# Driverless tow tractor with a closed cab

## Why
We move trailers outdoors between halls on customers' sites, mostly at night, and can't find enough drivers. We need a battery-electric tow tractor that drives itself and that a driver can take over from a closed cab. We build and repair our own field equipment.

## Goals
- 40 tractors a year.
- Tow 6,000 kg on level yards: 1,500 N continuous and 4,500 N peak at the tyres.
- 1.5 m/s driverless. By hand, 2.8 m/s with the train and 5 m/s alone.
- Couple trailers with nobody outside.
- 3.5 hours of driverless towing at full load per charge. The battery can be changed on site without lifting the tractor.

## Must fit
- Drawbar eyes to ISO 8755, 100 mm across with a 40 mm bore, at 274, 330 and 386 mm above the ground.
- Our 48 V docking stations. They press on the tractor's left side: two power bars, 195 × 27 mm, at 282 and 184 mm height, and two pilot bars, 78 × 19 mm, at 233 mm.

## Limits
- At most 2.6 m long, 1.6 m wide over everything and 2.4 m high.
- Outer turning radius at most 2.4 m.
- At most 1,400 kg, for our tail lifts.
- At least 50 mm ground clearance.
- One driver of 100 kg.

## Safety and environment
- Stop the full train from 1.5 m/s within 2 m, also when power fails.
- Notice a person lying in its path within that distance.
- ISO 3691-4 for driverless trucks.
- Rain and spray; the space for the electrics to IP44.

## Cost
- At most EUR 45,000 per tractor.
- At most EUR 10,000 for all special tooling.

---

**What 6 t asks of 1.1 t**

Rolling resistance on yard asphalt is about 2 %. Train, tractor and driver make 7,200 kg, so 7,200 × 9.81 × 0.02 = 1,410 N, and 1,500 N continuous covers it. The 4,500 N peak is harder, because the tyres have to hold it. I estimate the tractor at 1,100 kg with 60 % on the rear axle.

Driving the steered front wheel would be compact, but it carries only 4.3 kN, and a pull at 330 mm height lifts another 1.3 kN off it. It would need a friction of 4,500 / 3,050 = 1.5. The rear axle gains that 1.3 kN and needs 4,500 / 7,740 = 0.58. So I drive the rear.

This also settles the frame. Thinner plate that saved 200 kg would raise the friction needed to about 0.69, and I would be adding ballast. The frame's walls and decks are therefore mostly 9.53 mm S235, welded.

For turning, I compare four wheels with three. The wheelbase is 1,173 mm. A car-type front axle at a mean 35° would swing the bumper's corner through 2.8 m, which is too much. A single front wheel that turns 60° puts the turning centre 677 mm off the centreline, and the bumper sweeps 2.05 m. The price is stability. With the centre of mass at about 0.65 m, the tractor tips at 276 / 650 = 0.4 g sideways. Slowing alone can't save a swerve at 5 m/s: 0.4 g comes at 10° of lock, which the servo turns in 0.12 s. Full braking in a bend, 5,800 N on 1,200 kg, also moves the load 320 mm toward the single front wheel, where 150 / 650 = 0.23 g tips the tractor. So I hold the tractor to half of that, 0.11 g, from both ends: the steering drive limits the angle by speed, to 3° at 5 m/s, and the safety controller limits the speed by angle, to 0.85 m/s at full lock. Sharper bends need braking first.

**Drive and steering**

A 48 V motor gives 16 N m rated and 48 N m peak into a bought 20:1 transaxle. That makes 320 and 960 N m, or about 300 and 900 after losses, which is 1,500 and 4,500 N on tyres of 200 mm radius. At 5,000 rpm it runs 5.2 m/s.

Four rubber mounts spring the axle. Rubber alone would let it wander under pull, so two trailing rods take the thrust, 2.25 kN each at peak, and a Panhard rod takes the side force. The rods are rated at 15 kN.

The front wheel stands in a fork of S355 plate under an upright kingpin. Turning it on the spot takes about 0.7 × 4,300 N × 0.045 m = 135 N m. A 2.4 N m servo through a 50:1 reducer and a 20:80 gear pair gives 480 N m, about 400 after losses, at 90°/s. At a peak of 750 N m the teeth would carry 750 / 0.12 = 6,250 N, and the pinion would push its shaft with 6.65 kN. The reducer is rated for 6.7, but the teeth push 14 mm beyond the middle of its shaft. That far out 6.65 kN exceeds the rating, and a broken shaft would leave the tractor unsteered. The drive therefore holds the servo to 2.5 N m, which even without losses is no more than 500 N m at the kingpin and pushes with 4.4 kN. About the reducer's face that makes 4.4 × 50 = 220 N m, where the rating allows 6.7 × 36 = 241. It is still the tightest point in the steering, and the supplier has to confirm it.

A stop puts 3,700 N on the front tyre. At the kingpin's 50 mm section, 494 mm up, this gives 1,830 N m and 149 MPa. The 1 mm fillet makes that about 340, or ±170 over repeated stops; 42CrMo4, if ordered quenched and tempered, yields at 550 and endures about ±300. Between the middles of two 32010 bearings, 76 mm apart, the lower one sees 28 kN, roughly a third of its static rating.

**Stopping the train**

The brakes give 3,700 N in front, through a disc and caliper, and 2,100 N behind, through the axle's wet disc. On 7,200 kg that is 0.8 m/s². With 0.2 s to answer, the train stands in 0.3 + 1.4 = 1.7 m from 1.5 m/s. The tyres then need a friction of about 0.60 in front and 0.45 behind.

Rear brakes alone would lose, because the train pushes and unloads that axle. A hydraulic accumulator brakes when the safe 24 V drops, so a power failure stops the tractor too. The spring brake on the motor only parks: 45 N m × 20 / 0.2 m = 4,500 N.

One safety scanner on the nose looks over a person who lies down. A second one hangs under the bumper, and its plane is still only about 145 mm high at 2.1 m ahead. A third watches the tail. A contact strip round the bumper is the last resort. Scanners and strip each have their own lead to the safety controller.

**Three drawbar heights, one pin**

A single coupling moved up and down would need a second drive and a guide that carries the pull. I stack five fixed jaws instead, with three slots between the lower four, and drop one 28.6 mm pin through them. The jaws stand 56 mm apart, so the pin bends with at most 4,500 × 56 / 4 = 63 N m, or 28 MPa. An actuator lifts it 200 mm, and its tip then clears the top slot by 2 mm. A V at the back of each slot centres the eye. Inductive sensors report the eye and the pin.

**Battery, electrics and cab**

The 48 V, 280 Ah battery sits low between the axles and rolls out through a door in the left side. Driverless towing takes 1,410 N × 1.5 m/s / 0.8, plus 0.3 kW for the electronics, or 2.94 kW. Ninety percent of 13.4 kWh lasts 4.1 hours.

Inverter, fuses and controllers stand on one aluminium tray behind the seat, inside the cab's shell, and face two hatches in the rear wall. Under the floor I would have to seal every unit against spray.

Cab and frame are separate weldments. Each can be turned, painted and fitted out alone, and six M10 screws join them. Two pins place the cab; the screws have 3.5 mm of float each way, so two large weldments needn't match closely.

**What EUR 10,000 of tooling allows**

Pressed roof panels or moulded covers would use up that budget on one tool. So the skins are 1.9 mm DC01, laser cut and either flat or rolled one way, and the pillars and rails are standard tube. Kingpin, hub and head tube are turned. The nose scanner's plinth and cage are printed in nylon powder. Side and rear panes are flat; only the windscreen is curved. Transaxle, reducer, caliper, seat and sensors are bought.

**Leads, assembly and service**

Cable trunks run from the tray down through the deck, over the battery and under the floor, in 60 mm grommets that take nine leads each. The front brake hose hangs in a free loop from a clip under the floor, so that it can follow the fork.

The frame is welded and painted first. Rear axle and wheels follow, then head tube, fork and steering drive. Next come the brake unit, charging plate, tray, pedals, console and seat, and then the finished cab is lowered on. Hitch, bumper and low scanner are bolted on after that, and the battery and its door come last. In service, the tray is reached through the hatches and the steering through two console covers.

**Check against the brief**

- 6,000 kg, 1,500 and 4,500 N: met by calculation in the dry. The peak needs a friction of up to 0.6, at the lowest eye, so not on ice. Wet asphalt gives about 0.5, so in rain the peak is missed without some 150 kg of ballast over the rear axle, which isn't in the model yet.
- Speeds: met, with 5.2 m/s available; in tight bends the controller slows it, to 0.85 m/s at full lock.
- Coupling with nobody outside: to be tested.
- 3.5 hours: 4.1 calculated, to be tested. Battery change: met, sideways on rollers.
- Eye heights and docking contacts: met, with slots at 274, 330 and 386 mm and bars at 282, 184 and 233 mm. The station's drawing must confirm the bars' places lengthwise.
- Size: met, at 2.29 × 1.45 × 2.12 m over strip, hitch, mirrors and roof sensor.
- Turning radius: met, 2.05 m.
- Mass: estimated at 1,100 kg; heavy plate may bring it to 1,250, and the ballast for rain to as much as 1,400, which is the limit. To be weighed.
- Ground clearance: met, 58 mm under the low scanner. A kerb 60 to 85 mm high passes under the bumper and hits that scanner. Knocked askew, it could overlook a person lying down, so steel runners beside it must meet the kerb first; what they hide of its view has to be worked out.
- One driver of 100 kg: met; the seat's load is taken as 1,000 N. On a 300 mm strip of the 6.35 mm hood, spanning 941 mm, that gives 117 MPa, half of S235's yield.
- Stop within 2 m: 1.7 m calculated, to be tested wet. At a friction of 0.5 the front tyre slides and it takes about 1.9 m, so the front limiter may need a lower setting. By hand at 2.8 m/s the train needs 5.5 m, beyond the scanners' field; there the driver must look ahead.
- Person lying down: missed once a kerb has knocked the low scanner askew; until then a field of 2.1 m, to be tested.
- ISO 3691-4 and IP44: to be tested. The frame is open below, so what sits there is sealed by itself.
- 40 a year: not shown; the welding and assembly hours have to be added up.
- Cost: not costed, nor is the tooling, which includes the windscreen's bending form; both need quotes before release. Cut and rolled sheet, standard tube, printed nylon and bought drives serve it.

**Kerb**

The model that follows doesn't have the runners yet. They have to lift the nose over the kerb, but they cross the low scanner's plane, so their place, length and slope are still to be worked out. That holds up its release.

design.py (build123d, millimetres) builds the pieces and their assembly, and ends with product, the parts list, where each made piece names the folder of its shop programs. Its other words: bodies: what moves as one, the first standing still; joins: how the copies of a body hold; joints: a tree, each at 0 in the pose drawn; stops: copies that meet at the end of a range; loops: pins that close a linkage; couples: gears, screws, belts and cables; rolls: how it runs on the floor; cables: drawn only; order: each copy with the way it comes from, and how far; show: about six seconds of the product at work; along: threaded on before the wire is fixed; carries: the load of its use; yearly: how many are made in a year; spec: the ratings, loads, sizes and flows of such a product; drives: what moves each axis; tools: tool points with their payload; unit: two parts of one bought reducer or screw. Part 1 of 7:

FILE: design.py
"""Autonomous three-wheel tow tractor with a closed cab, 6 t class. x points to the tail, the left side is -y."""
import functools
import math

from build123d import *


def polar(radius, degrees, centre=(0, 0)):
    return (centre[0] + radius * math.cos(math.radians(degrees)), centre[1] + radius * math.sin(math.radians(degrees)))


def circle_of(radius, count, first=0, z=None):
    return [polar(radius, first + 360 * k / count) + (() if z is None else (z,)) for k in range(count)]


def square_of(pitch, other=None, z=None):
    return [(a * pitch / 2, b * (other or pitch) / 2) + (() if z is None else (z,)) for a in SIDES for b in SIDES]


def pair(x=0, y=0):
    return [(-x, -y), (x, y)]


# ---------------------------------------------------------------- stock
SKIN, SHEET, LIGHT, MID, STOUT, PLATE, THICK, HEAVY, SLAB = 1.9, 3.42, 4.76, 6.35, 7.94, 9.53, 15.88, 19.05, 25.4
CLEAR = {3: 3.4, 4: 4.5, 5: 5.5, 6: 6.6, 8: 9, 10: 11, 12: 13.5, 16: 17.5}  # clearance holes of metric screws
COLLAR_HOLE = {5: 7, 6: 8, 8: 10.5, 16: 19}  # holes for the centring collars of weld nuts to DIN 929
SEAM, LEAD_IN = 0.15, 1  # root gap of a weld on a curved edge; chamfer at the mouth of a seat
UP, DOWN, FORE, AFT, LEFT, RIGHT = (0, 0, 1), (0, 0, -1), (-1, 0, 0), (1, 0, 0), (0, -1, 0), (0, 1, 0)
SIDES = (-1, 1)
ON_BASE = (Align.CENTER, Align.CENTER, Align.MIN)

# ---------------------------------------------------------------- body lines
HALF, CORNER = 480, 40
INNER, POST_Y = HALF - PLATE, HALF - CORNER
SKIRT, SILL, DECK, STEP, RAIL_Z = 100, 365, 537, 695, 1775
ROOF = RAIL_Z + CORNER
FRONT_X, STEP_X, SEAM_X, REAR_X = 9, (636, 1329), 923, 1715
TAIL = REAR_X + CORNER
LEAN, NOSE_R, SHOULDER_R = 5, 880, 200
SLOPE = math.tan(math.radians(LEAN))
NOSE_ANGLE = math.degrees(math.asin(POST_Y / (NOSE_R - CORNER)))  # half of what the nose spans
NOSE_CENTRE = (NOSE_R - CORNER) * math.cos(math.radians(NOSE_ANGLE))
NOSE = Pos(FRONT_X, 0, SILL) * Rot(0, LEAN, 0)

# ---------------------------------------------------------------- frame
APRON_END, APRON_R, APRON_Z = 90, 860, SKIRT + HEAVY
REAR_PLATE_Y, STERN = 370, TAIL - PLATE + HEAVY  # the rear plate stands proud of the cab's wall, so that the hitch clears a cab that is 4 long
BULKHEAD_X, BAY_FLOOR = 1165, 125
CHANNEL_Y, CHANNEL_Z = (270, 385), 313
GROMMET_HOLE, RIB_HOLE, LEAD_HOLE = 60, 32, 20  # an M12 or TNC plug passes the smallest
MAT, MAT_Y = 4, 188  # thickness of the floor's mats, and their edge beside the turret
GROMMET_SIZES = {  # hole, bore, wall, lip
    "Plate grommet": (GROMMET_HOLE, 48, PLATE, 4), "Rib grommet": (RIB_HOLE, 24, SHEET, 3), "Sheet grommet": (LEAD_HOLE, 6.2, SHEET, 1.5), "Skin grommet": (LEAD_HOLE, 6.2, SKIN, 2),
    "Long grommet": (LEAD_HOLE, 6.2, SKIN + MID, 2), "Skirt grommet": (LEAD_HOLE, 4.2, PLATE, 2), "Shelf grommet": (LEAD_HOLE, 6.2, MID, 1.5), "Floor plug": (GROMMET_HOLE, 0, PLATE, 4)}
HANGER_DROP, HANGER_R, FLOOR_HANGERS, HOOD_HANGER = 50, 40, (130, 400), 930  # tabs that carry the harness under floor and hood
FRONT_WAYS, REAR_WAYS = [(s * 330, SILL - PLATE - HANGER_DROP) for s in SIDES], [(y, STEP - MID - HANGER_DROP) for y in (-150, 0, 150)]  # y, z
FLOOR_WAYS, DECK_WAYS = [(-20, -250), (-20, 250)], [(1560, -425), *[(1620, y) for y in (-190, -95, 0, 95, 190)], (1560, 425)]  # x, y
SKIRT_WAY = (130, 140)  # x, z of the safety edge's lead, on the right only
EYES, EYE_R, EYE_TIP, EYE_RISE = [(196, 283), (1652, 437)], 13, 7, 28
BUMPER_TIP, BUMPER_R, BUMPER_Y, EDGE = -372, 935, 585, (28, 22)
BUMPER_BOLTS, BUMPER_LAP = (-24, 0, 24), 65  # degrees round the apron, and how far the plate reaches under it
EDGE_LONG, EDGE_STRIP, EDGE_SCREWS, EDGE_THREAD = 178, (8, 6), (35, 145), 8  # thickness, and its grooves from the middle; screws from its front end
CORNER_SCREW = 40  # x of the screw in each side of the bumper
BAY_X, BAY_Z, BAY_CORNER, DOOR_GAP = (705, 1153), (173, 635), 10, 2
BAY_HINGES, BAY_AXIS = (208, 405, 602), (BAY_X[1] - 1, -HALF - 4)
HINGE_LEAF, HINGE_HOLE = (20, 42, 2.5), (13, 14)
BAY_LATCH, BAY_LATCH_PAN, BAY_LATCH_SCREW, LATCH_THROW = (761, 405), (82, 65), 41, 14
VENTS = [[(868, 423), (868, 476), (989, 512)], [(899, 420), (899, 458), (987, 483)], [(927, 439), (987, 456)], [(955, 417), (985, 425)]]
CHARGE_AT, CHARGE_PLATE, PLATE_CORNER = (505, 243), (292, 168, 12.7), 2
BAR_POCKET, BAR_PLAY, BAR_CORNER, BAR_THREAD = 6, 0.6, 3.5, 6.5
LONG_BAR, SHORT_BAR = (195, 27, 70), (78, 19, 20)  # length, width, studs from the middle
LONG_BARS, SHORT_BARS = [(7, 39), (7, -59)], [(-51, -10), (66, -10)]
CHARGE_SCREWS, CHARGE_SINK = [(x, y) for x in (-64, 73) for y in (13, -33)], (13, 7)  # their heads lie sunk in the insulator
BAR_POST, POST_HOLE, LUG = (5.3, 10, 22), 10.5, (10, 2, 6.5, 21)  # copper sleeve behind a long bar; its lug's palm, barrel and reach
LINK_AT, LINK_BOX, LINK_SCREW = (202, 213), (94, 58, 16), 32
AXLE_X, WHEEL_R, TRACK = 1413, 200, 920
COVER_R, COVER_HALF, COVER_DEPTH, ARCH_CUT = 252, 236, 95, 220
COVER_SCREWS = [(s * x, z) for s in SIDES for x, z in ((222, -85), (222, 70), (150, 184))] + [(0, 238)]

# ---------------------------------------------------------------- cab
TUBE, TUBE_WALL, RAIL_END = 76.2, 3.175, 1355
POST, POST_X, COPE_DROP = 50.8, 1000, 12  # the door post is coped to the rail, and ends so far under its axis
POST_CENTRE = HALF - SKIN - POST / 2
ROOF_END, RIB_X, RIB_DEPTH, RIB_WAY, ROOF_CLIPS = 1560, (560, 1300, 1490), 62, 330, (330, 820, 1060)  # the driver's head lies between the first two ribs
FOOT, FOOT_REACH, FOOT_X = THICK, 65, FRONT_X + THICK * SLOPE
FOOT_HOLE, FOOT_VENT, FOOT_PIN, SHIM = 17, 14, (28, 14.5, 8), 3.04  # the screws float 3.5 each way; pin: length, its hole and the slot's play
GLASS, LAP, BEAD, FILM = 5, 15, 3, 0.05  # each pane lies on a bead of polyurethane as wide as its lap
SCREEN = (405, 1018, 1698, 70)  # half width, sill, head, corner radius
DOOR_WINDOW = [(195, 993, 65), (838, 993, 70), (838, 1675, 70), (462, 1675, 180), (195, 1234, 130)]
QUARTER_WINDOW = [(1145, 1199, 65), (1608, 1199, 70), (1608, 1665, 175), (1145, 1665, 75)]
REAR_WINDOW = [(-260, 1165, 70), (260, 1165, 70), (260, 1510, 70), (-260, 1510, 70)]
STILE, STILE_WALL, STILE_BACK, STILE_X, STEP_STILE_X = 25.4, 2.4, 60, 892, 602  # door frame
DOOR_RAILS = {"sill": 398, "waist": 728, "top": 1707}
DOOR_OUT, CAB_GAP = HALF + 2, 4  # a shut door lies on its seal, clear of the tubes and the frame
DOOR_Y = DOOR_OUT - SKIN - STILE / 2
DOOR_AXIS, DOOR_HINGES, NECK_R, NECK = (955, 458), (830, 1550), (50, 68), 12.7  # hidden hinges
DOOR_SWING, LUG_REACH = 95, POST_X - POST / 2 - DOOR_AXIS[0]
STAY_X, STAY_Y, STAY_BOSS = (500, 805), DOOR_Y - STILE / 2 - LUG_REACH, (28.575, 32)  # pins on the cab and on the door
STAY_Z = RAIL_Z - TUBE / 2 - STAY_BOSS[1]
LATCH_X, LATCH_END, LATCH_SCREWS, LEVER_BACK = 112, 213, (153, 198), 560  # the inside handle lies so far behind the latch, beside the seat
STRIKE, STRIKE_SCREW, STRIKE_HOLE = (-22, -1.2, 11), (-5, 32), 12  # the keeper's inner edge, catch and outer edge from the pillar's axis; it can be set 3 each way
HANDLE_AT, HANDLE_SCREW, HANDLE_LOCK = (280, 775), 60, -35  # on the right door only
SEAL, SEAL_BACK, SEAL_WIPE, SEAL_LAP = 12, 22.5, 2.4, 6  # section; how far behind the tubes' crowns; how far into the sill; lap behind the door
SEAM_SEAL_Z = (STEP + CAB_GAP, RAIL_Z - SEAL_BACK)
MIRROR_AT, MIRROR_SCREWS, MIRROR_FOOT, MIRROR_ROD, MIRROR_REACH, MIRROR_DROP = (268, DOOR_RAILS["top"]), (29, 52), STOUT, 15.875, 168, 252
MIRROR_HEAD, MIRROR_SAG = [(36, 60, 225, 20), (56, 140, 274, 32), (74, 146, 280, 34)], 18  # x, width, height, corner; its middle lies so far under the clamp
SLEEVE = (9.525, 1.5)  # tube that keeps the mirror's screws from crushing the top rail
STOP_AT, CUP = (1524, 1071), (76, 56, 36, 2.5)  # mouth, floor, depth, floor's thickness
BAR_AT, LIGHT_BAR, BAR_SCREW = (1521, 964), (255, 78, 4), 100
GRILLE_AT, GRILLE_RINGS, SPEAKER_PITCH = (1420, 828), (16, 25, 34, 43), 105
TAIL_LAMP_AT, LAMP_SCREW = (385, 1180), 30
TAIL_STOP_AT, RADIO_AT, TAIL_CAMERA_AT = (-330, 1290), (-330, 1450), (330, 1420)  # y, z on the rear wall
HATCH_AT, HATCH_OPEN, HATCH_LAP, GASKET = (222.5, 840), (245, 520), 20, 2  # two hatches give onto the electrics
HATCH_SCREWS, CLINCH_HOLE = [(s * (HATCH_OPEN[0] + HATCH_LAP) / 2, z) for s in SIDES for z in (-250, 0, 250)], 6.4
FILTER, FILTER_CUT, FILTER_DROP, FILTER_SCREWS = 204, 177, 140, square_of(188)  # the fan lies low on the left, the outlet high on the right
DOUBLER, DOUBLER_GAP = (430, 372, 605), 0.1  # half width, foot and top of the plate behind the nose

# ---------------------------------------------------------------- sensors and their mounts
ARCH_X, ARCH_FOOT, ARCH_TOP, ARCH_R = (598, 746), (358, 460), (231, 225), (520, 505)
ARCH_MID, ARCH_WIDE = sum(ARCH_X) / 2, ARCH_X[1] - ARCH_X[0] - 2 * SHEET
ARCH_BULGE = [(ARCH_X[0], 135, 60), (ARCH_X[0] - 60, 0, 230)]
ARCH_SCREWS, ARCH_WAY = [(ARCH_MID + dx, 385) for dx in (-45, 45)], (ARCH_MID, 388)
LIDAR, LIDAR_PLUG, LIDAR_X, LIDAR_WAY = (106, 78), (66, 22), 640, 730  # plug: how far out and how high
LIDAR_DOWELS, DOWEL_HOLE, TRIPOD_HOLE, HAND_HOLE = [(0, s * 88.9 / 2) for s in SIDES], 3.98, 7, 90  # a 16-line lidar's base: 1/4-20 thread and two dowels
DIAMOND_SHANK, DIAMOND_HEAD, DIAMOND_LAND, DIAMOND_ANGLE = (4, 3), (3.95, 5), 0.8, 60  # each lidar's second dowel: diameters and lengths, width of its two lands, angle between its flanks
TRIPOD, SURVEY = (6.35, 1.27), (15.875, 25.4 / 11)  # threads 1/4-20 UNC and 5/8-11 UNC
ANTENNAS, STAND = [(198, 357), (1398, -357)], (75, 58, 45, 72, 58)  # top, height, width, toe, screws
ANTENNA_WAY = (34, 36)
BEACON_AT, BEACON_SCREW = (1280, 336), 35
IMU_AT, IMU_BOX, IMU_SCREW = (665, 0), (112, 54, 38), 40
CAMERA_AT, CAMERA_SCREW, CAMERA_WAY = (2, 0), 12, 12  # its plug is an M8
ROOF_UNITS = [(BEACON_AT, pair(y=BEACON_SCREW)), (IMU_AT, pair(IMU_SCREW)), (CAMERA_AT, pair(y=CAMERA_SCREW))]
LAMP_AT, LAMP_SIZE = (250, 707), (140, 115, 16)
GUARD_AT, GUARD_R, GUARD_TURN, GUARD_Z, GUARD_RIM = (-122, 520), 78, 24, (480, 603), 15
GUARD_HIGH, GUARD_OPEN, GUARD_BACK_Y, GUARD_SCREW = GUARD_Z[1] - GUARD_Z[0], 82, 350, 40
SCANNER_Z, PLINTH, PLINTH_SCREW = 418, (150, 98, 38), 30
CAGE, CAGE_PIVOT, CAGE_SCREW = (96, 118, 92, 104), 72, 36  # width, height behind, height in front, length
TAIL_SCANNER, SHELF, SHELF_SCREWS = (55, 147), (150, 95, 110), [(s * 55, 140) for s in SIDES]  # x from the rear plate, z; its shelf's width, reach and foot
SCANNER_SCREW = 20
LOW_SCANNER, LOW_TILT = (-40, 97), 1.5  # x, z. It looks out under the bumper for a person who lies on the floor; its plane rises from 80, so that a pitch doesn't trip it
LOW_HANGER, LOW_HANGER_WIDE, LOW_HANGER_SCREW = (-145, -80, -10), 96, 36  # x of its hanger's toe, web and end

# ---------------------------------------------------------------- steering and front wheel
STEER_X, STEER_LOCK = 240, 60
TURRET_X, TURRET_R, STEER_DECK, SHIELD_Z = 210, 170, 500, 414
MODULE, GEAR_TEETH, PINION_TEETH, GEAR_FACE, BACKLASH, REDUCER_RATIO = 3, 80, 20, 25, 0.15, 50
PINION_X = STEER_X - MODULE * (GEAR_TEETH + PINION_TEETH) / 2
LEG_Y, LEG_HALF, CROWN_Z, CROWN_R = 88, 58, 410, 126
GEAR_Z = CROWN_Z + HEAVY
KINGPIN_Z = GEAR_Z + GEAR_FACE
GEAR_RISE, GEAR_HUB, GEAR_DISH = 8, 150, 122  # the gear is dished, so that the pinion runs well above the crown
NIPPLE_AT = (-TURRET_R - MID, 0, 85)  # on the turret, before the pinion
KINGPIN_BOLTS, STOP_PIN_R, STOP_ANGLE = circle_of(48, 6, 30), 98, STEER_LOCK + 3
STOP_PIN, STOP_HOLE, STOP_LUG = 20, 19.97, (30, 40)
TAPER, GRIP, SPIGOT = (50, 80, 20), 0.04, 40  # bearing 32010 X; outer rings are pressed into seats of P7
TAPER_Z = (KINGPIN_Z + 40 + TAPER[2], 570)  # backs of the outer rings
HEAD_PILOT, HEAD_FLANGE, HEAD_TOP = 100, (150, 14), 610
HEAD_BOLTS, CAP_SCREWS, CAP_THREAD, ENCODER_SCREW = circle_of(63, 6, 30), circle_of(46, 4, 45), 12, 20
REDUCER_PILOT, REDUCER_SEAT, REDUCER_SCREWS, REDUCER_SHAFT, REDUCER_LONG = 110, 110.15, circle_of(65, 4, 45), (32, 65, 58), 140  # shaft: diameter, reach, length to its shoulder
PINION_Z = STEER_DECK - REDUCER_SHAFT[1] - 1
SERVO_SCREWS, SERVO_TURN = circle_of(45, 4, 45), -135
RIM_BOLTS, RIM_BORE, RIM_DISC = circle_of(57.5, 5), 80, 6
HUB_HALF, HUB_BEARING, HUB_SEAL = 78, (30, 62, 16), (38, 62, 7)  # bearing 6206
HUB_SHOULDER = HUB_HALF - HUB_SEAL[2] - 1 - HUB_BEARING[2]
DISC_R, DISC_Z, DISC_PILOT, DISC_SCREWS, DISC_THREAD = 120, 74, 68, circle_of(42, 8), 14  # the front wheel takes two thirds of a stop
DISC_THICK = 5.5  # hardened, and ground on both faces
CALIPER_ANGLE, CALIPER_R, CALIPER_HALF, CALIPER_FINGER = 30, (88, 138), 44, 17.5  # it lies behind the right leg, where its pistons have room
PAD_R, CARRIER, CALIPER_SCREWS = 107, 12, [(28, z) for z in (50, 140)]  # the caliper's carrier lies on the leg's outer face
HOSE_CLIP_AT, CLIP_REACH, CLIP_LOOP, CLIP_BAND = (STEER_X, 265), 13, (6, 11), (9, 1.6)  # P-clip DIN 3016: its screw under the floor, screw to hose, loop, width and doubled band

# ---------------------------------------------------------------- drive axle
STAGES, MOTOR_ANGLE = ((16, 64), (18, 90)), 30  # pitch radii of the two helical stages
AXLE_RATIO = math.prod(wheel / pinion for pinion, wheel in STAGES)
LAY_AT, MOTOR_AT = polar(sum(STAGES[1]), MOTOR_ANGLE), polar(sum(STAGES[0]) + sum(STAGES[1]), MOTOR_ANGLE)
GEARBOX_Y, AXLE_END, MOUNT = (-260, -140), 395, (75, 50)
BEAM_Y, BEAM_WIDE, MOUNT_X, PAD_X = 310, 80, 190, 62
MOUNTS, PADS = ([(s * x, side * BEAM_Y) for side in SIDES for s in SIDES] for x in (MOUNT_X, PAD_X))
BEAM_Z, PAD = CHANNEL_Z - MOUNT[1] - HEAVY, 16
ROD_LONG, ROD_EYE, ROD_BOSS = 320, (45, 40), 24  # three rods locate the axle: length, eye, and the radius of their lugs
ROD_X, ROD_Y, ROD_Z, PANHARD_X = 120, 331, 140, -125  # two trail under the beams, to so far behind the axle; the Panhard rod lies across before it
MOTOR_LONG, MOTOR_SCREWS, BRAKE_SCREWS, BRAKE_LONG, BRAKE_R = 250, circle_of(96, 4, 45), circle_of(72.5, 3, 90), 78, 82.5
RELEASE_AT, RELEASE_LEVER = (870, 320), 150  # the handle beside the seat that frees both brakes of a dead tractor, and the parking brake's lever

# ---------------------------------------------------------------- battery, electrics, controls and hitch
BATTERY, BATTERY_X, TRACK_HIGH, TRACK_X, TRACK_SCREW = (410, 820, 390), 925, 50, 140, 390
BAY_TOP = BAY_FLOOR + STOUT
BATTERY_Z = BAY_TOP + TRACK_HIGH
KEEPER_SCREW, KEEPER_FOOT, KEEPER_Z = 60, 42, 95
GUIDE, GUIDE_PLAY, BATTERY_PLUG = (780, 80), 2, (105, -350)
CABINET_X, CABINET_Y, CABINET_HIGH, CABINET_FLANGE = (1490, TAIL - SKIN - 8), 370, 600, 30  # the wall's nuts pass it with 6 to spare
TRAY_X, TRAY_FIXINGS, COVER_WAYS = CABINET_X[0], (CABINET_Y - 18, (60, 300, 540)), [(1680, s * 330) for s in SIDES]
UNITS = {  # y, z on the tray; width, height, depth; grams; what it is
    "Traction inverter": (-220, 730, 230, 165, 80, 4100, "AC motor controller 48 V, 175 A for an hour, 450 A peak, CAN, with precharge, pedal input and safe torque off"),
    "Main contactor": (-50, 730, 60, 110, 70, 640, "contactor 48 V DC 250 A, coil 24 V, with auxiliary contact"),
    "Main fuse": (140, 730, 80, 130, 36, 380, "covered fuse block 80 V DC: 175 A traction, 50 A charge, 40 A steering, 20 A converter, 5 A key"),
    "Charge contactor": (40, 730, 60, 110, 70, 640, "contactor 48 V DC 100 A, coil 24 V"),
    "Converter": (270, 730, 110, 170, 50, 1300, "isolated DC-DC converter 48 V to 24 V, 25 A, with enable input and fused outputs"),
    "Steering drive": (-280, 915, 110, 130, 45, 650, "steer-by-wire servo drive 48 V, 20 A rated, 60 A peak, CAN, with key input, two-channel wheel input, torque limit, angle limit by speed and safe torque off"),
    "Safety controller": (-150, 915, 120, 110, 90, 600, "safety controller 24 V PL d with 28 inputs (OSSD, 8k2), two encoder inputs, four relay and two solid-state outputs"),
    "Body controller": (0, 915, 140, 110, 45, 600, "CAN module 24 V with 16 protected outputs of 3 A, 8 inputs and a motor bridge of 8 A with a supply of its own"),
    "Brake buffer": (148, 1060, 85, 120, 90, 800, "capacitor buffer module 24 V 5 A, 1 kJ, with two fused outputs"),
    "Satellite receiver": (270, 1060, 120, 110, 45, 550, "two-antenna GNSS receiver and 5G and Wi-Fi router 24 V 10 W"),
    "Navigation computer": (-210, 1060, 240, 120, 80, 3200, "fanless vehicle computer 24 V 90 W with CAN"),
    "Network switch": (10, 1060, 150, 90, 40, 450, "Ethernet switch 24 V 8 W, 8 ports"),
}
BOARD, BOARD_AT, BOARD_HOLES, BOARD_RISE = (200, 120, 1.6), (210, 915), square_of(190, 110), 8
BOARD_PLUGS = {"left stop": (-68, -52), "seat stop": (-40, -52), "tail stop": (-12, -52), "right stop": (16, -52), "controller": (52, -52), "supply": (81, -52),
               "steering": (-72, 52), "traction": (-46, 52), "contactor": (-20, 52), "valve": (6, 52), "buffer": (19, 52), "brake": (32, 52), "hitch": (66, 52)}
CONSOLE_X, CONSOLE_Y, CONSOLE_TOE, CONSOLE_SCREW = (25, 345), 110, 40, 80
CONSOLE_WAY, CONSOLE_OPEN, CONSOLE_LAP = (185, 710), (250, 340), 20  # x, z and size of the opening in each side, through which the steering's leads are plugged
CONSOLE_NUTS = [(s * (CONSOLE_OPEN[0] + CONSOLE_LAP) / 2, z) for s in SIDES for z in (-145, 0, 145)]
COLUMN_AT, COLUMN_TILT, COLUMN_LONG, COLUMN_PITCH, WHEEL_RIM = (250, 960), 21, 287, 76, (165, 26)
DASH = Pos(COLUMN_AT[0], 0, COLUMN_AT[1]) * Rot(0, COLUMN_TILT, 0)
DEMISTER_X, DEMISTER_SCREW, DEMISTER_SLOTS = -120, 60, (6, 26)  # the louvred box on the dash; count and pitch of its slots
DISPLAY_SIZE, DISPLAY_SCREW, DISPLAY_TILT = (190, 124, 36), 60, 15  # it hangs from the front roof rib, in plain sight and 600 from the driver's shoulder
DISPLAY_BEND, DISPLAY_DROP, DISPLAY_MOUNT = 42, 75, (150, 16, 25)  # its bracket: from screws to bend, and on to the display's middle; width, and what stands over at each end
SEAT_STOP_AT, KEY_AT, SEAT_STOP = (830, -360), (745, -345), (60, 65, 85)  # a stop button and the key by the driver's left hand; their brackets' width, reach and height
PEDALS, PEDAL_SCREWS, PEDAL_REST, PEDAL_TRAVEL = [(400, 245), (400, 365)], [(-60, -44), (-60, 44)], 30, 15  # brake and accelerator, side by side for the right foot
PEDAL_BASE, TREADLE_HALF = ((-130, 30), 54), 35  # x from the heel, half width
MASTER = (-90, 44, 130)  # the brake pedal's cylinder hangs through the floor: x from the heel, diameter, length
SEAT_X, SEAT_SCREWS, SEAT_PANEL = 940, square_of(300, 520), 145  # half the width between its bolsters
FRONT_BOX_AT, FRONT_BOX_SCREW = (-78, 0), 92
BRAKE_UNIT_AT, BRAKE_UNIT_SCREW, FILLER_X = (32, 250), 75, 593  # y, z on the front bulkhead; its reservoir is filled through the floor
DUMP_LEVER = (-30, 43.5, 85)  # on the brake unit, where the Bowden cable pulls its dump valve open
HITCH_REACH, HITCH_PIN, HITCH_LIFT, MAST, MAST_Z = 80, 28.575, 200, (70, 48), (198, 1104)
MAST_BEND = 15  # inside radius of the channel
HITCH_X = STERN + HITCH_REACH
JAW_Z, JAW_NOSE, JAW_BEVEL = [246 + 56 * k for k in range(5)], 45, (20, 2)  # the drawbar lies between the lower four; nose behind the pin; angle and land of its bevels
SLOTS_Z = [(low + high) / 2 for low, high in zip(JAW_Z[:3], JAW_Z[1:])]
EYE_SEAT, EYE_BACK, FUNNEL = 50.5, 3, 80  # a drawbar eye to ISO 8755, 100 across with a bore of 40, seats so far behind the pin; half the funnel's mouth
EYE_SENSOR, EYE_WAY = (18, 1, 55, 24), 34  # thread, pitch, length, its nut's flats; its hole in mast and rear plate. It is sure to 9.7, and an eye under draught stands 4.9 from it
PIN_SENSOR, SENSOR_HOLE, PIN_SENSOR_Z, PIN_GAP = (12, 1, 45, 17), 26, 225, 1.5  # it sees the pin only in the last 12 of its stroke, when the full diameter stands in the bottom jaw
SENSOR_TAB = (44, 32)  # x from the mast's back, and width
HITCH_BOLTS = [(s * 38, z) for s in SIDES for z in (216, 442, 505)]
PIN_Z, PIN_EYE, ACTUATOR_LONG, ACTUATOR_EYE, HITCH_WAY_Z = (208, 522), 510, 370, 24, 1122
EAR_Z = PIN_EYE + ACTUATOR_LONG + HITCH_LIFT
EAR_Y = ACTUATOR_EYE / 2 + 0.2 + MID


# ---------------------------------------------------------------- drawing aids
def at(point, axis=UP, x=None):
    """A place with its z along axis."""
    return Plane(origin=point, z_dir=axis, x_dir=x).location


def outline(corners):
    """A face through corners (x, y) or (x, y, radius)."""
    points, runs = [Vector(*c[:2]) for c in corners], []
    for k, corner in enumerate(corners):
        here = points[k]
        back, ahead = (points[k - 1] - here).normalized(), (points[(k + 1) % len(points)] - here).normalized()
        radius, half = corner[2] if len(corner) > 2 else 0, math.radians(back.get_angle(ahead)) / 2
        leg = radius / math.tan(half)
        runs.append((here + back * leg, here + (back + ahead).normalized() * (radius / math.sin(half) - radius), here + ahead * leg))
    edges = []
    for before, run in zip(runs[-1:] + runs, runs):
        if (run[0] - before[2]).length > 1e-6:
            edges.append(Edge.make_line(before[2], run[0]))
        if (run[2] - run[0]).length > 1e-6:
            edges.append(Edge.make_three_point_arc(*run))
    face = Face(Wire(edges))
    return face if face.normal_at().Z > 0 else -face


def beside(corners, by):
    """The run of corners that lies so far to the left of an open run, with the radii that follow."""
    points = [Vector(*c[:2]) for c in corners]
    ways = [(b - a).normalized() for a, b in zip(points, points[1:])]
    moved = []
    for corner, point, a, b in zip(corners, points, ways[:1] + ways, ways + ways[-1:]):
        point = point + Vector(-a.Y - b.Y, a.X + b.X) * (by / (1 + a.dot(b)))
        moved.append((point.X, point.Y, corner[2] - by * math.copysign(1, a.cross(b).Z) if len(corner) > 2 else 0))
    return moved


def bent(corners, thickness):
    """The section of a bent sheet: one face runs through corners, and the metal lies to its left."""
    return outline(corners + beside(corners, thickness)[::-1])


def sector(inner, outer, start, end, centre=(0, 0)):
    """A piece of a ring between two angles."""
    arcs = [Edge.make_three_point_arc(*(polar(r, a, centre) for a in (start, (start + end) / 2, end))) for r in (outer, inner)]
    return Face(Wire([arcs[0], Edge.make_line(arcs[0] @ 1, arcs[1] @ 1), arcs[1], Edge.make_line(arcs[1] @ 0, arcs[0] @ 0)]))


def holes(points, d):
    """Round holes in the sketch at hand."""
    with Locations(*points):
        Circle(d / 2, mode=Mode.SUBTRACT)


def drill(points, axis, d, depth):
    """Holes in the part at hand, entering a face that looks along axis."""
    with Locations(*[at(p, axis) for p in points]):
        Cylinder(d / 2, depth, align=(Align.CENTER, Align.CENTER, Align.MAX), mode=Mode.SUBTRACT)


def boss(points, axis, d, high):
    """Round bosses on the part at hand."""
    with Locations(*[at(p, axis) for p in points]):
        Cylinder(d / 2, high, align=ON_BASE)


def block(x, y, z, mode=Mode.ADD):
    """A block between limits, in the part at hand."""
    with Locations((sum(x) / 2, sum(y) / 2, sum(z) / 2)):
        Box(abs(x[1] - x[0]), abs(y[1] - y[0]), abs(z[1] - z[0]), mode=mode)


def upright(side, y, thickness):
    """Places a plate that is drawn in x and z, with its outer face y from the centreline."""
    return Plane.XZ.offset(y - thickness if side < 0 else -y).location


def across(x):
    """Places a plate that is drawn in y and z, with its front face at x."""
    return Plane.YZ.offset(x).location


def pillar_x(z):
    return FRONT_X + (z - SILL) * SLOPE


def on_nose(y, z):
    """A place on the nose: z points out of it, y up along it."""
    turn = math.asin(y / NOSE_R)
    x = NOSE_CENTRE - NOSE_R * math.cos(turn)
    up = (z - SILL) / math.cos(math.radians(LEAN)) + x * SLOPE
    return NOSE * at((x, y, up), (-math.cos(turn), math.sin(turn), 0), (-math.sin(turn), -math.cos(turn), 0))


def on_wall(side, x, z, y=HALF):
    """A place on a side wall: z points out of it, y up."""
    return at((x, side * y, z), (0, side, 0), (-side, 0, 0))


def apron_line():
    x = FRONT_X - CORNER * math.tan(math.radians(45 - NOSE_ANGLE / 2))
    return [(APRON_END, HALF), (x, HALF, CORNER), (x - HALF * math.tan(math.radians(NOSE_ANGLE)), 0, APRON_R), (x, -HALF, CORNER), (APRON_END, -HALF)]


APRON_CENTRE = (apron_line()[2][0] + APRON_R / math.cos(math.radians(NOSE_ANGLE)), 0)


# ================================================================ frame
def eye_outline():
    """A lashing eye, wide below and narrow above."""
    lean = math.degrees(math.asin((EYE_R - EYE_TIP) / EYE_RISE))
    low = Edge.make_three_point_arc(polar(EYE_R, 180 - lean), (0, -EYE_R), polar(EYE_R, lean))
    high = Edge.make_three_point_arc(*(polar(EYE_TIP, a, (0, EYE_RISE)) for a in (lean, 90, 180 - lean)))
    return Face(Wire([low, Edge.make_line(low @ 1, high @ 0), high, Edge.make_line(high @ 1, low @ 0)]))


def bar_studs():
    return [(x + s * bar[2], y) for bar, spots in ((LONG_BAR, LONG_BARS), (SHORT_BAR, SHORT_BARS)) for x, y in spots for s in SIDES]


def hinge_screws(leaf):
    return [(BAY_AXIS[0] + leaf * HINGE_HOLE[0], z + s * HINGE_HOLE[1]) for z in BAY_HINGES for s in SIDES]


def side_plate(left):
    with BuildPart() as plate:
        with BuildSketch():
            add(bent([(APRON_END, -HALF), (TAIL, -HALF, CORNER), (TAIL, -REAR_PLATE_Y)], PLATE))
        extrude(amount=STEP)
        with BuildSketch(Plane.XZ):
            add(outline([(0, SKIRT), (TAIL + 1, SKIRT), (TAIL + 1, DECK), (STEP_X[1], DECK), (STEP_X[1], STEP), (STEP_X[0], STEP), (STEP_X[0], SILL), (0, SILL)]))
            with Locations((AXLE_X, WHEEL_R / 2)):
                SlotCenterToCenter(WHEEL_R, 2 * ARCH_CUT, rotation=90, mode=Mode.SUBTRACT)
            with Locations(*EYES):
                add(eye_outline(), mode=Mode.SUBTRACT)
            if left:
                add(outline([(x, z, BAY_CORNER) for x, z in zip(BAY_X + BAY_X[::-1], (BAY_Z[0],) * 2 + (BAY_Z[1],) * 2)]), mode=Mode.SUBTRACT)
                holes(hinge_screws(1), 4)
                with Locations(CHARGE_AT):
                    holes(CHARGE_SCREWS, 6)
                    holes(bar_studs() + LONG_BARS, 19)
                with Locations(LINK_AT):
                    holes([(s * LINK_SCREW, 0) for s in SIDES], CLEAR[5])
                    holes([(0, 0)], LEAD_HOLE)
            else:
                holes([SKIRT_WAY], LEAD_HOLE)
        extrude(amount=HALF, mode=Mode.INTERSECT)
    return plate.part


def make_left_side_plate():
    return side_plate(True)


def make_right_side_plate():
    with BuildPart() as plate:
        add(mirror(side_plate(False), Plane.XZ, mode=Mode.PRIVATE))
    return plate.part


def make_apron():
    with BuildPart() as apron:
        with BuildSketch():
            add(bent(apron_line(), PLATE))
        extrude(amount=SILL - APRON_Z)
    return apron.part


def bumper_bolts():
    return [polar(APRON_R - PLATE - 26, 180 + a, APRON_CENTRE) for a in BUMPER_BOLTS]


BUMPER_CENTRE = (BUMPER_TIP + BUMPER_R, 0)
BUMPER_ANGLE = math.degrees(math.asin(BUMPER_Y / BUMPER_R))


BUMPER_END, BUMPER_ROOT = Vector(*polar(BUMPER_R, 180 - BUMPER_ANGLE, BUMPER_CENTRE)), Vector(apron_line()[1][0], HALF)  # of its right flank


def on_flank(side):
    """A place on a flank of the bumper, at its front end and half its thickness: z points out of it, x aft along it."""
    along = (BUMPER_ROOT - BUMPER_END).normalized()
    return at((BUMPER_END.X, side * BUMPER_END.Y, HEAVY / 2), (-along.Y, side * along.X, 0), (along.X, side * along.Y, 0))


def edge_screws():
    return [on_flank(side) * Pos(x, 0) for side in SIDES for x in EDGE_SCREWS]


def hanger_screws():
    return [(bumper_bolts()[1][0], s * LOW_HANGER_SCREW) for s in SIDES]


def corner_screws():
    return [on_wall(side, CORNER_SCREW, HEAVY / 2) for side in SIDES]


def bumper_blank():
    with BuildPart() as bumper:
        with BuildSketch():
            with BuildLine():
                rim = CenterArc(BUMPER_CENTRE, BUMPER_R, 180 - BUMPER_ANGLE, 2 * BUMPER_ANGLE)
                Polyline(rim @ 1, (BUMPER_ROOT.X, -HALF), (APRON_END - 1, -HALF), (APRON_END - 1, HALF), (BUMPER_ROOT.X, HALF), rim @ 0)
            make_face()
            add(outline([(x, y, r) for (x, y, _), r in zip(beside(apron_line(), BUMPER_LAP), (0, 15, APRON_R - 2 * BUMPER_LAP, 15, 0))]), mode=Mode.SUBTRACT)
            holes(bumper_bolts(), CLEAR[12] + 1.5)
            holes(hanger_screws(), 6)
        extrude(amount=HEAVY)
    return bumper.part


def make_bumper():
    with BuildPart() as bumper:
        add(bumper_blank())
        with Locations(*edge_screws(), *corner_screws()):
            Cylinder(2, EDGE_THREAD + 2, align=(Align.CENTER, Align.CENTER, Align.MAX), mode=Mode.SUBTRACT)
    return bumper.part


def make_edge_strip():  # one of its two grooves shelters the safety edge's lead
    thick, groove = EDGE_STRIP
    with BuildPart() as strip:
        with BuildSketch(Plane.YZ):
            add(outline([(-HEAVY / 2, 0), (HEAVY / 2, 0), (HEAVY / 2, thick, 1.5), (-HEAVY / 2, thick, 1.5)]))
            with Locations(*pair(groove)):
                Rectangle(4.4, 10, mode=Mode.SUBTRACT)
        extrude(amount=EDGE_LONG)
        drill([(x, 0, thick) for x in EDGE_SCREWS], UP, CLEAR[4], thick)
    return strip.part


def make_bumper_lug():
    with BuildPart() as lug:
        with BuildSketch():
            add(outline([(-25.5, -25), (25, -25, 8), (25, 25, 8), (-25.5, 25)]))
            holes([(0, 0)], 12)
        extrude(amount=THICK)
    return lug.part


def make_contact_strip():
    with BuildPart() as strip:
        with BuildSketch(Plane.XZ.rotated((0, 0, 180 - BUMPER_ANGLE))):
            add(outline([(BUMPER_R, 0), (BUMPER_R + EDGE[0], 0, 6), (BUMPER_R + EDGE[0], EDGE[1], 6), (BUMPER_R, EDGE[1])]))
            with Locations((BUMPER_R + 7, EDGE[1] / 2), (BUMPER_R + 19, EDGE[1] / 2)):
                Rectangle(9, 14, mode=Mode.SUBTRACT)
        revolve(axis=Axis.Z, revolution_arc=2 * BUMPER_ANGLE)
    return strip.part


def cover_line():
    """The wheel cover's edge about the axle: upright legs, a knuckle and a round top."""
    rise = math.degrees(math.acos(COVER_HALF / COVER_R)) + 5
    knee = (COVER_R - COVER_HALF * math.cos(math.radians(rise))) / math.sin(math.radians(rise))
    apex = COVER_R / math.sin(math.radians(rise))
    return [(COVER_HALF, SKIRT - WHEEL_R), (COVER_HALF, knee, 12), (0, apex, COVER_R), (-COVER_HALF, knee, 12), (-COVER_HALF, SKIRT - WHEEL_R)]


def make_cover_band():
    with BuildPart() as band:
        with BuildSketch():
            add(bent(cover_line(), SHEET))
        extrude(amount=COVER_DEPTH - SHEET)
        drill([(0, COVER_R, 15)], RIGHT, 6, 2 * SHEET)
    return band.part


def make_cover_rim():
    with BuildPart() as rim:
        with BuildSketch():
            add(outline(beside(cover_line(), SHEET + SEAM)))
            with Locations((0, -WHEEL_R / 2)):
                SlotCenterToCenter(WHEEL_R, 2 * (WHEEL_R + 12), rotation=90, mode=Mode.SUBTRACT)
            holes(COVER_SCREWS, 5)
        extrude(amount=MID)
    return rim.part


def make_cover_face():
    with BuildPart() as face:
        with BuildSketch():
            add(outline(cover_line()))
            holes(COVER_SCREWS, CLEAR[5])
            holes([(0, 0)], 34)
            holes([(s * 42, 0) for s in SIDES], CLEAR[4])
        extrude(amount=SHEET)
    return face.part


def make_battery_door():
    with BuildPart() as door:
        with BuildSketch():
            with Locations((sum(BAY_X) / 2, sum(BAY_Z) / 2)):
                RectangleRounded(BAY_X[1] - BAY_X[0] - 2 * DOOR_GAP, BAY_Z[1] - BAY_Z[0] - 2 * DOOR_GAP, BAY_CORNER - DOOR_GAP)
            for vent in VENTS:
                run = [vent[0], *[(*corner, 18) for corner in vent[1:-1]], vent[-1]]
                add(bent(beside(run, -4), 8), mode=Mode.SUBTRACT)
                holes([vent[0], vent[-1]], 8)
            holes(hinge_screws(-1), 4)
            with Locations(BAY_LATCH):
                RectangleRounded(BAY_LATCH_PAN[0] + 0.6, BAY_LATCH_PAN[1] + 0.6, 3, mode=Mode.SUBTRACT)
                holes([(0, s * BAY_LATCH_SCREW) for s in SIDES], 4)
        extrude(amount=LIGHT)
    return door.part


def make_door_stop():
    with BuildPart() as stop:
        Box(50, 14, MID, align=ON_BASE)
    return stop.part


def hinge_leaf(leaf):
    """One leaf of a surface hinge, about its pin (y); the door's leaf has the middle knuckle."""
    wide, long, thick = HINGE_LEAF
    with BuildPart() as part:
        block((leaf * 4.3, leaf * wide), (-long / 2, long / 2), (-4, thick - 4))
        for low, high in ([(-7, 7)] if leaf < 0 else [(-long / 2, -7.2), (7.2, long / 2)]):
            boss([(0, low, 0)], RIGHT, 7.6, high - low)
            block((0, leaf * 5), (low, high), (-3.8, thick - 4))
        if leaf < 0:
            drill([(0, long / 2, 0)], RIGHT, 4.1, long)
        else:
            boss([(0, -long / 2, 0)], RIGHT, 4, long)
        drill([(leaf * HINGE_HOLE[0], s * HINGE_HOLE[1], 0) for s in SIDES], UP, CLEAR[4], 5)
    return part.part


def make_hinge_frame_leaf():
    return hinge_leaf(1)


def make_hinge_door_leaf():
    return hinge_leaf(-1)


def make_flush_latch():
    with BuildPart() as latch:
        with BuildSketch(Plane.XY.offset(-22)):
            RectangleRounded(*BAY_LATCH_PAN, 3)
        extrude(amount=24)
        block((-30, 30), (-48, 48), (-LIGHT - 2, -LIGHT))
        with BuildSketch(Plane.XY.offset(2)):  # the gap round its paddle
            RectangleRounded(66, 48, 3)
            RectangleRounded(63, 45, 1.5, mode=Mode.SUBTRACT)
        extrude(amount=-3, mode=Mode.SUBTRACT)
        with Locations((18, 0, 14)):  # dish for the thumb
            Sphere(16, mode=Mode.SUBTRACT)
        block((-42, -30 + LATCH_THROW), (-10.2, 10.2), (-19.9, -10.3), Mode.SUBTRACT)
        drill([(0, s * BAY_LATCH_SCREW, 0) for s in SIDES], UP, CLEAR[4], 10)
    return latch.part


def make_flush_latch_bolt():
    with BuildPart() as bolt:
        with BuildSketch(Plane.XZ):
            Polygon((-30, -10.5), (-61, -10.5), (-61, -11.2), (-53.5, -19.7), (-30, -19.7), align=None)
        extrude(amount=10, both=True)
    return bolt.part


def make_charge_plate():
    with BuildPart() as plate:
        with BuildSketch():
            RectangleRounded(*CHARGE_PLATE[:2], PLATE_CORNER)
            holes(CHARGE_SCREWS, CLEAR[6])
            holes(bar_studs(), CLEAR[5])
            holes(LONG_BARS, POST_HOLE)
        extrude(amount=CHARGE_PLATE[2])
        with BuildSketch(Plane.XY.offset(CHARGE_PLATE[2])):
            for bar, spots in ((LONG_BAR, LONG_BARS), (SHORT_BAR, SHORT_BARS)):
                with Locations(*spots):
                    RectangleRounded(bar[0] + BAR_PLAY, bar[1] + BAR_PLAY, BAR_CORNER)
        extrude(amount=-BAR_POCKET, mode=Mode.SUBTRACT)
        drill([(*p, CHARGE_PLATE[2]) for p in CHARGE_SCREWS], UP, *CHARGE_SINK)
    return plate.part


def charge_bar(long, wide, stud, posts=()):
    with BuildPart() as bar:
        with BuildSketch():
            RectangleRounded(long, wide, BAR_CORNER)
        extrude(amount=PLATE)
        drill([(x, 0, 0) for x in (-stud, *posts, stud)], DOWN, 5, BAR_THREAD)
    return bar.part


def make_long_bar():
    return charge_bar(*LONG_BAR, posts=[0])


def make_short_bar():
    return charge_bar(*SHORT_BAR)


def make_bar_post():  # it carries the current from the bar to the lug, metal on metal
    return ring(*BAR_POST, 0.3)


def make_cable_lug():
    wide, thick, barrel, reach = LUG
    with BuildPart() as lug:
        with BuildSketch():
            with Locations((3, 0)):
                SlotOverall(wide + 6, wide)
            holes([(0, 0)], BAR_POST[0])
        extrude(amount=thick)
        boss([(8, 0, barrel / 2 - 0.2)], AFT, barrel, reach - 8)
    return lug.part


def make_optical_link():
    with BuildPart() as link:
        with BuildSketch():
            RectangleRounded(*LINK_BOX[:2], 6)
        extrude(amount=LINK_BOX[2])
        chamfer(link.edges().group_by(Axis.Z)[-1], 2)
        block((-38, 38), (8, 20), (LINK_BOX[2] - 1.5, LINK_BOX[2]), Mode.SUBTRACT)
        block((-29, 29), (-24, 5), (LINK_BOX[2] - 1, LINK_BOX[2]), Mode.SUBTRACT)  # window
        drill([(s * 36, -8, LINK_BOX[2]) for s in SIDES], UP, 10, 3)  # wells of its case's screws
        drill([(s * LINK_SCREW, 0, 0) for s in SIDES], DOWN, 5, 10)
    return link.part


def make_marker_lamp():
    with BuildPart() as lamp:
        with BuildSketch():
            add(eye_outline())
        extrude(amount=-PLATE)
        with BuildSketch(Plane.XY.offset(-PLATE)):
            with Locations((0, EYE_RISE / 2 - 3)):
                RectangleRounded(38, 60, 8)
        extrude(amount=-14)
    return lamp.part


# ================================================================ cab
def door_stile_x(z):
    return pillar_x(z) + STILE_BACK


STILE_RUN = STILE / 2 / math.cos(math.radians(LEAN))
STILE_Z = (DOOR_RAILS["sill"] - STILE / 2, DOOR_RAILS["top"] + STILE / 2)
TUBES = {  # size, wall, round, length on the axis, mitres
    "front pillar": (TUBE, TUBE_WALL, True, (RAIL_Z - SILL - FOOT) / math.cos(math.radians(LEAN)), LEAN, (LEAN - 90) / 2),
    "roof rail": (TUBE, TUBE_WALL, True, RAIL_END - pillar_x(RAIL_Z), (90 - LEAN) / 2, 0),
    "door post": (POST, TUBE_WALL, False, RAIL_Z - COPE_DROP - STEP - SHIM - FOOT, 0, 0),
    "front stile": (STILE, STILE_WALL, False, (STILE_Z[1] - STILE_Z[0]) / math.cos(math.radians(LEAN)), 0, 0),
    "rear stile": (STILE, STILE_WALL, False, DOOR_RAILS["top"] - DOOR_RAILS["waist"] + STILE, 0, 0),
    "step stile": (STILE, STILE_WALL, False, DOOR_RAILS["waist"] - DOOR_RAILS["sill"], 0, 0),
    **{f"{name} rail": (STILE, STILE_WALL, False, (STEP_STILE_X if name == "sill" else STILE_X) - STILE / 2 - door_stile_x(z) - STILE_RUN, -LEAN, 0) for name, z in DOOR_RAILS.items()},
}
RAIL_HOLES = {"top rail": ([MIRROR_AT[0] + x for x in MIRROR_SCREWS], SLEEVE[0] + 0.075)}


def rail_holes(name):
    """How far along a door rail its cross holes lie, and their size."""
    spots, d = RAIL_HOLES.get(name, ((), 0))
    return [x - door_stile_x(DOOR_RAILS[name.split()[0]]) - STILE_RUN for x in spots], d

def tube(name):
    """A sawn tube along z from 0."""
    size, wall, is_round, length, start, end = TUBES[name]
    with BuildPart() as part:
        with BuildSketch(Plane.XY.offset(-size)):
            if is_round:
                Circle(size / 2)
                Circle(size / 2 - wall, mode=Mode.SUBTRACT)
            else:
                RectangleRounded(size, size, wall + 1)
                RectangleRounded(size - 2 * wall, size - 2 * wall, 1, mode=Mode.SUBTRACT)
        extrude(amount=length + 2 * size)
        split(bisect_by=Plane((0, 0, 0), z_dir=(-math.tan(math.radians(start)), 0, 1)), keep=Keep.TOP)
        split(bisect_by=Plane((0, 0, length), z_dir=(-math.tan(math.radians(end)), 0, 1)), keep=Keep.BOTTOM)
        spots, d = rail_holes(name)
        if spots:
            drill([(0, size / 2, z) for z in spots], RIGHT, d, size)
    return part.part


def make_front_pillar():
    return tube("front pillar")


def make_roof_rail():
    return tube("roof rail")


COPE_AT, COPE = (POST_Y - POST_CENTRE, TUBES["door post"][3] + COPE_DROP), TUBE + 2 * SEAM  # y, z of the rail's axis; diameter


def make_door_post():  # the right one is drawn. The rail closes its top, and is welded all round
    with BuildPart() as post:
        add(tube("door post"))
        drill([(POST / 2, *COPE_AT)], AFT, COPE, POST)
    return post.part


def make_front_stile():
    return tube("front stile")


def make_rear_stile():
    return tube("rear stile")


def make_step_stile():
    return tube("step stile")


def make_sill_rail():
    return tube("sill rail")


def make_waist_rail():
    return tube("waist rail")


def make_top_rail():
    return tube("top rail")


def make_rail_sleeve():
    with BuildPart() as sleeve:
        with BuildSketch():
            Circle(SLEEVE[0] / 2)
            Circle(SLEEVE[0] / 2 - SLEEVE[1], mode=Mode.SUBTRACT)
        extrude(amount=STILE)
    return sleeve.part


def elbow(d, wall, reach, drop, radius):
    """Round stock that runs along x from the origin, and then down."""
    with BuildPart() as part:
        with BuildLine():
            FilletPolyline((0, 0, 0), (reach, 0, 0), (reach, 0, -drop), radius=radius)
        with BuildSketch(Plane.YZ):
            Circle(d / 2)
            if wall:
                Circle(d / 2 - wall, mode=Mode.SUBTRACT)
        sweep()
    return part.part


REAR_PILLAR = (TUBE, TUBE_WALL, REAR_X - RAIL_END, RAIL_Z - DECK - FOOT, SHOULDER_R)
MIRROR_ARM = (MIRROR_ROD, 0, MIRROR_REACH - MIRROR_FOOT, MIRROR_DROP, 25)


def make_rear_pillar():
    return elbow(*REAR_PILLAR)


def make_pillar_foot():
    with BuildPart() as foot:
        with BuildSketch():
            Circle(TUBE / 2 - 0.5)
            with Locations((FOOT_REACH / 2, 0)):
                SlotCenterToCenter(FOOT_REACH, 40)
            holes([(0, 0)], FOOT_VENT)
            holes([(FOOT_REACH, 0)], 10)
        extrude(amount=FOOT)
    return foot.part


def post_sole():
    return Pos((FOOT_REACH + 20 - POST / 2) / 2, 0) * RectangleRounded(FOOT_REACH + 20 + POST / 2, POST + 12, 3, mode=Mode.PRIVATE)


def make_post_foot():
    with BuildPart() as foot:
        with BuildSketch():
            add(post_sole())
            holes([(0, 0)], FOOT_VENT)
            holes([(FOOT_REACH, 0)], 10)
        extrude(amount=FOOT)
    return foot.part


def make_post_shim():  # cut from the gauge that fills the gap once the four pillars stand
    with BuildPart() as shim:
        with BuildSketch():
            add(post_sole())
            holes([(FOOT_REACH, 0)], FOOT_HOLE)
        extrude(amount=SHIM)
    return shim.part


def make_cab_pin():  # hollow, so that the pillar stays vented; its slit is left out
    r, long = FOOT_VENT / 2, FOOT_PIN[0]
    return revolved([(4.25, 0), (r - 1, 0), (r, 2), (r, long - 2), (r - 1, long), (4.25, long)])


ROOF_BOX_AT, ROOF_BOX_SCREW = (165, ROOF - 32), 62  # y, z on the second rib; the display hangs from the same holes in the first


def make_roof_rib():
    with BuildPart() as rib:
        with BuildSketch():
            with Locations((0, ROOF - SKIN - RIB_DEPTH / 2)):
                Rectangle(2 * (POST_Y - 16), RIB_DEPTH)
            holes([(s * POST_Y, RAIL_Z) for s in SIDES], TUBE + 2 * SEAM)
            holes([(RIB_WAY, ROOF_BOX_AT[1])], RIB_HOLE)
            holes([(ROOF_BOX_AT[0] + s * ROOF_BOX_SCREW, ROOF_BOX_AT[1]) for s in SIDES], COLLAR_HOLE[5])
        extrude(amount=SHEET)
    return rib.part


def make_roof_clip():  # about the roof's underside
    drop = ROOF - SKIN - ROOF_BOX_AT[1]
    with BuildPart() as clip:
        block((-14, 14), (-14, 14), (-3, 0))
        block((-5, 5), (-4, 4), (13 - drop, -3))
        boss([(-5, 0, -drop)], AFT, 29, 10)
        drill([(5, 0, -drop)], AFT, 24, 10)
    return clip.part


def make_roof():
    edge = [tuple(on_nose(y, ROOF - SKIN).position)[:2] for y in (-POST_Y - 2, 0, POST_Y + 2)]
    with BuildPart() as roof:
        with BuildSketch(Plane.XZ):
            add(bent([(TAIL, ROOF_END), (TAIL, ROOF, SHOULDER_R + CORNER), (edge[1][0] - 10, ROOF)], SKIN))
        extrude(amount=HALF, both=True)
        with BuildSketch():
            with BuildLine():
                ThreePointArc(*edge)
                Polyline(edge[2], (TAIL + 1, edge[2][1]), (TAIL + 1, edge[0][1]), edge[0])
            make_face()
            holes([(x, s * y) for x, y in ARCH_SCREWS for s in SIDES], CLEAR[6])
            holes([ARCH_WAY, BEACON_AT, IMU_AT], LEAD_HOLE)
            with Locations(*ANTENNAS):
                holes(pair(STAND[4]), CLEAR[6])
                holes([ANTENNA_WAY], LEAD_HOLE)
            for centre, screws in ROOF_UNITS:
                with Locations(centre):
                    holes(screws, CLEAR[5])
            holes([CAMERA_AT], CAMERA_WAY)
        extrude(amount=ROOF, mode=Mode.INTERSECT)
    return roof.part


def nose_face(radius, front_view):
    """The part of the nose's cylinder that lies within a front view (y, z)."""
    arc = Edge.make_three_point_arc(*[(*polar(radius, 180 + a, (NOSE_CENTRE, 0)), -60) for a in (-NOSE_ANGLE, 0, NOSE_ANGLE)])
    sheet = NOSE * Face.extrude(arc, (0, 0, ROOF))
    face = (sheet & Solid.extrude(across(-HALF) * front_view, (2 * HALF, 0, 0))).faces()[0]
    return face if face.normal_at().X > 0 else -face


def screen_outline(lap):
    half, low, high, radius = SCREEN[0] + lap, SCREEN[1] - lap, SCREEN[2] + lap, SCREEN[3] + lap
    return outline([(-half, low, radius), (half, low, radius), (half, high, radius), (-half, high, radius)])


def nose_mounts():
    """Place, screw size, screw distance and lead hole of what is screwed to the nose."""
    return ([(on_nose(s * LAMP_AT[0], LAMP_AT[1]), 5, LAMP_SCREW, LEAD_HOLE) for s in SIDES]
            + [(on_nose(s * GUARD_BACK_Y, sum(GUARD_Z) / 2), 6, GUARD_SCREW, LEAD_HOLE if s < 0 else 0) for s in SIDES] + [(on_nose(0, SCANNER_Z), 6, PLINTH_SCREW, LEAD_HOLE)])


def nose_sheet(radius, view, thickness, mounts, room=0):
    """A rolled sheet with the holes of these mounts; room widens the lead holes."""
    with BuildPart() as sheet:
        add(Solid.thicken(nose_face(radius, view), thickness))
        for place, screw, reach, lead in mounts:
            for y, d in [(s * reach, CLEAR[screw]) for s in SIDES] + ([(0, lead + room)] if lead else []):
                with Locations(place * Pos(0, y)):
                    Cylinder(d / 2, 20, mode=Mode.SUBTRACT)
    return sheet.part


def make_nose():
    view = outline([(-HALF, SILL + 0.5), (HALF, SILL + 0.5), (HALF, ROOF - SKIN), (-HALF, ROOF - SKIN)]) - screen_outline(0)
    return nose_sheet(NOSE_R, view.faces()[0], SKIN, nose_mounts())


def make_nose_doubler():  # it takes knocks on the guards and the scanner
    half, low, high = DOUBLER
    return nose_sheet(NOSE_R - SKIN - DOUBLER_GAP, outline([(-half, low), (half, low), (half, high), (-half, high)]), SHEET, nose_mounts()[2:], 12)


def make_windscreen():
    with BuildPart() as glass:
        add(Solid.thicken(nose_face(NOSE_R - SKIN - BEAD, screen_outline(LAP)), GLASS))
    return glass.part


def make_windscreen_bead():
    with BuildPart() as glue:
        add(Solid.thicken(nose_face(NOSE_R - SKIN - FILM, (screen_outline(LAP - 0.5) - screen_outline(0.5)).faces()[0]), BEAD - 2 * FILM))
    return glue.part


def bead(window):
    with BuildPart() as glue:
        with BuildSketch():
            add(outline(window))
            offset(amount=LAP)
            add(outline(window), mode=Mode.SUBTRACT)
        extrude(amount=BEAD)
    return glue.part


def make_door_bead():
    return bead(DOOR_WINDOW)


def make_quarter_bead():
    return bead(QUARTER_WINDOW)


def make_rear_bead():
    return bead(REAR_WINDOW)


def pane(window):
    with BuildPart() as glass:
        with BuildSketch():
            add(outline(window))
            offset(amount=LAP)
        extrude(amount=GLASS)
    return glass.part


def make_door_glass():
    return pane(DOOR_WINDOW)
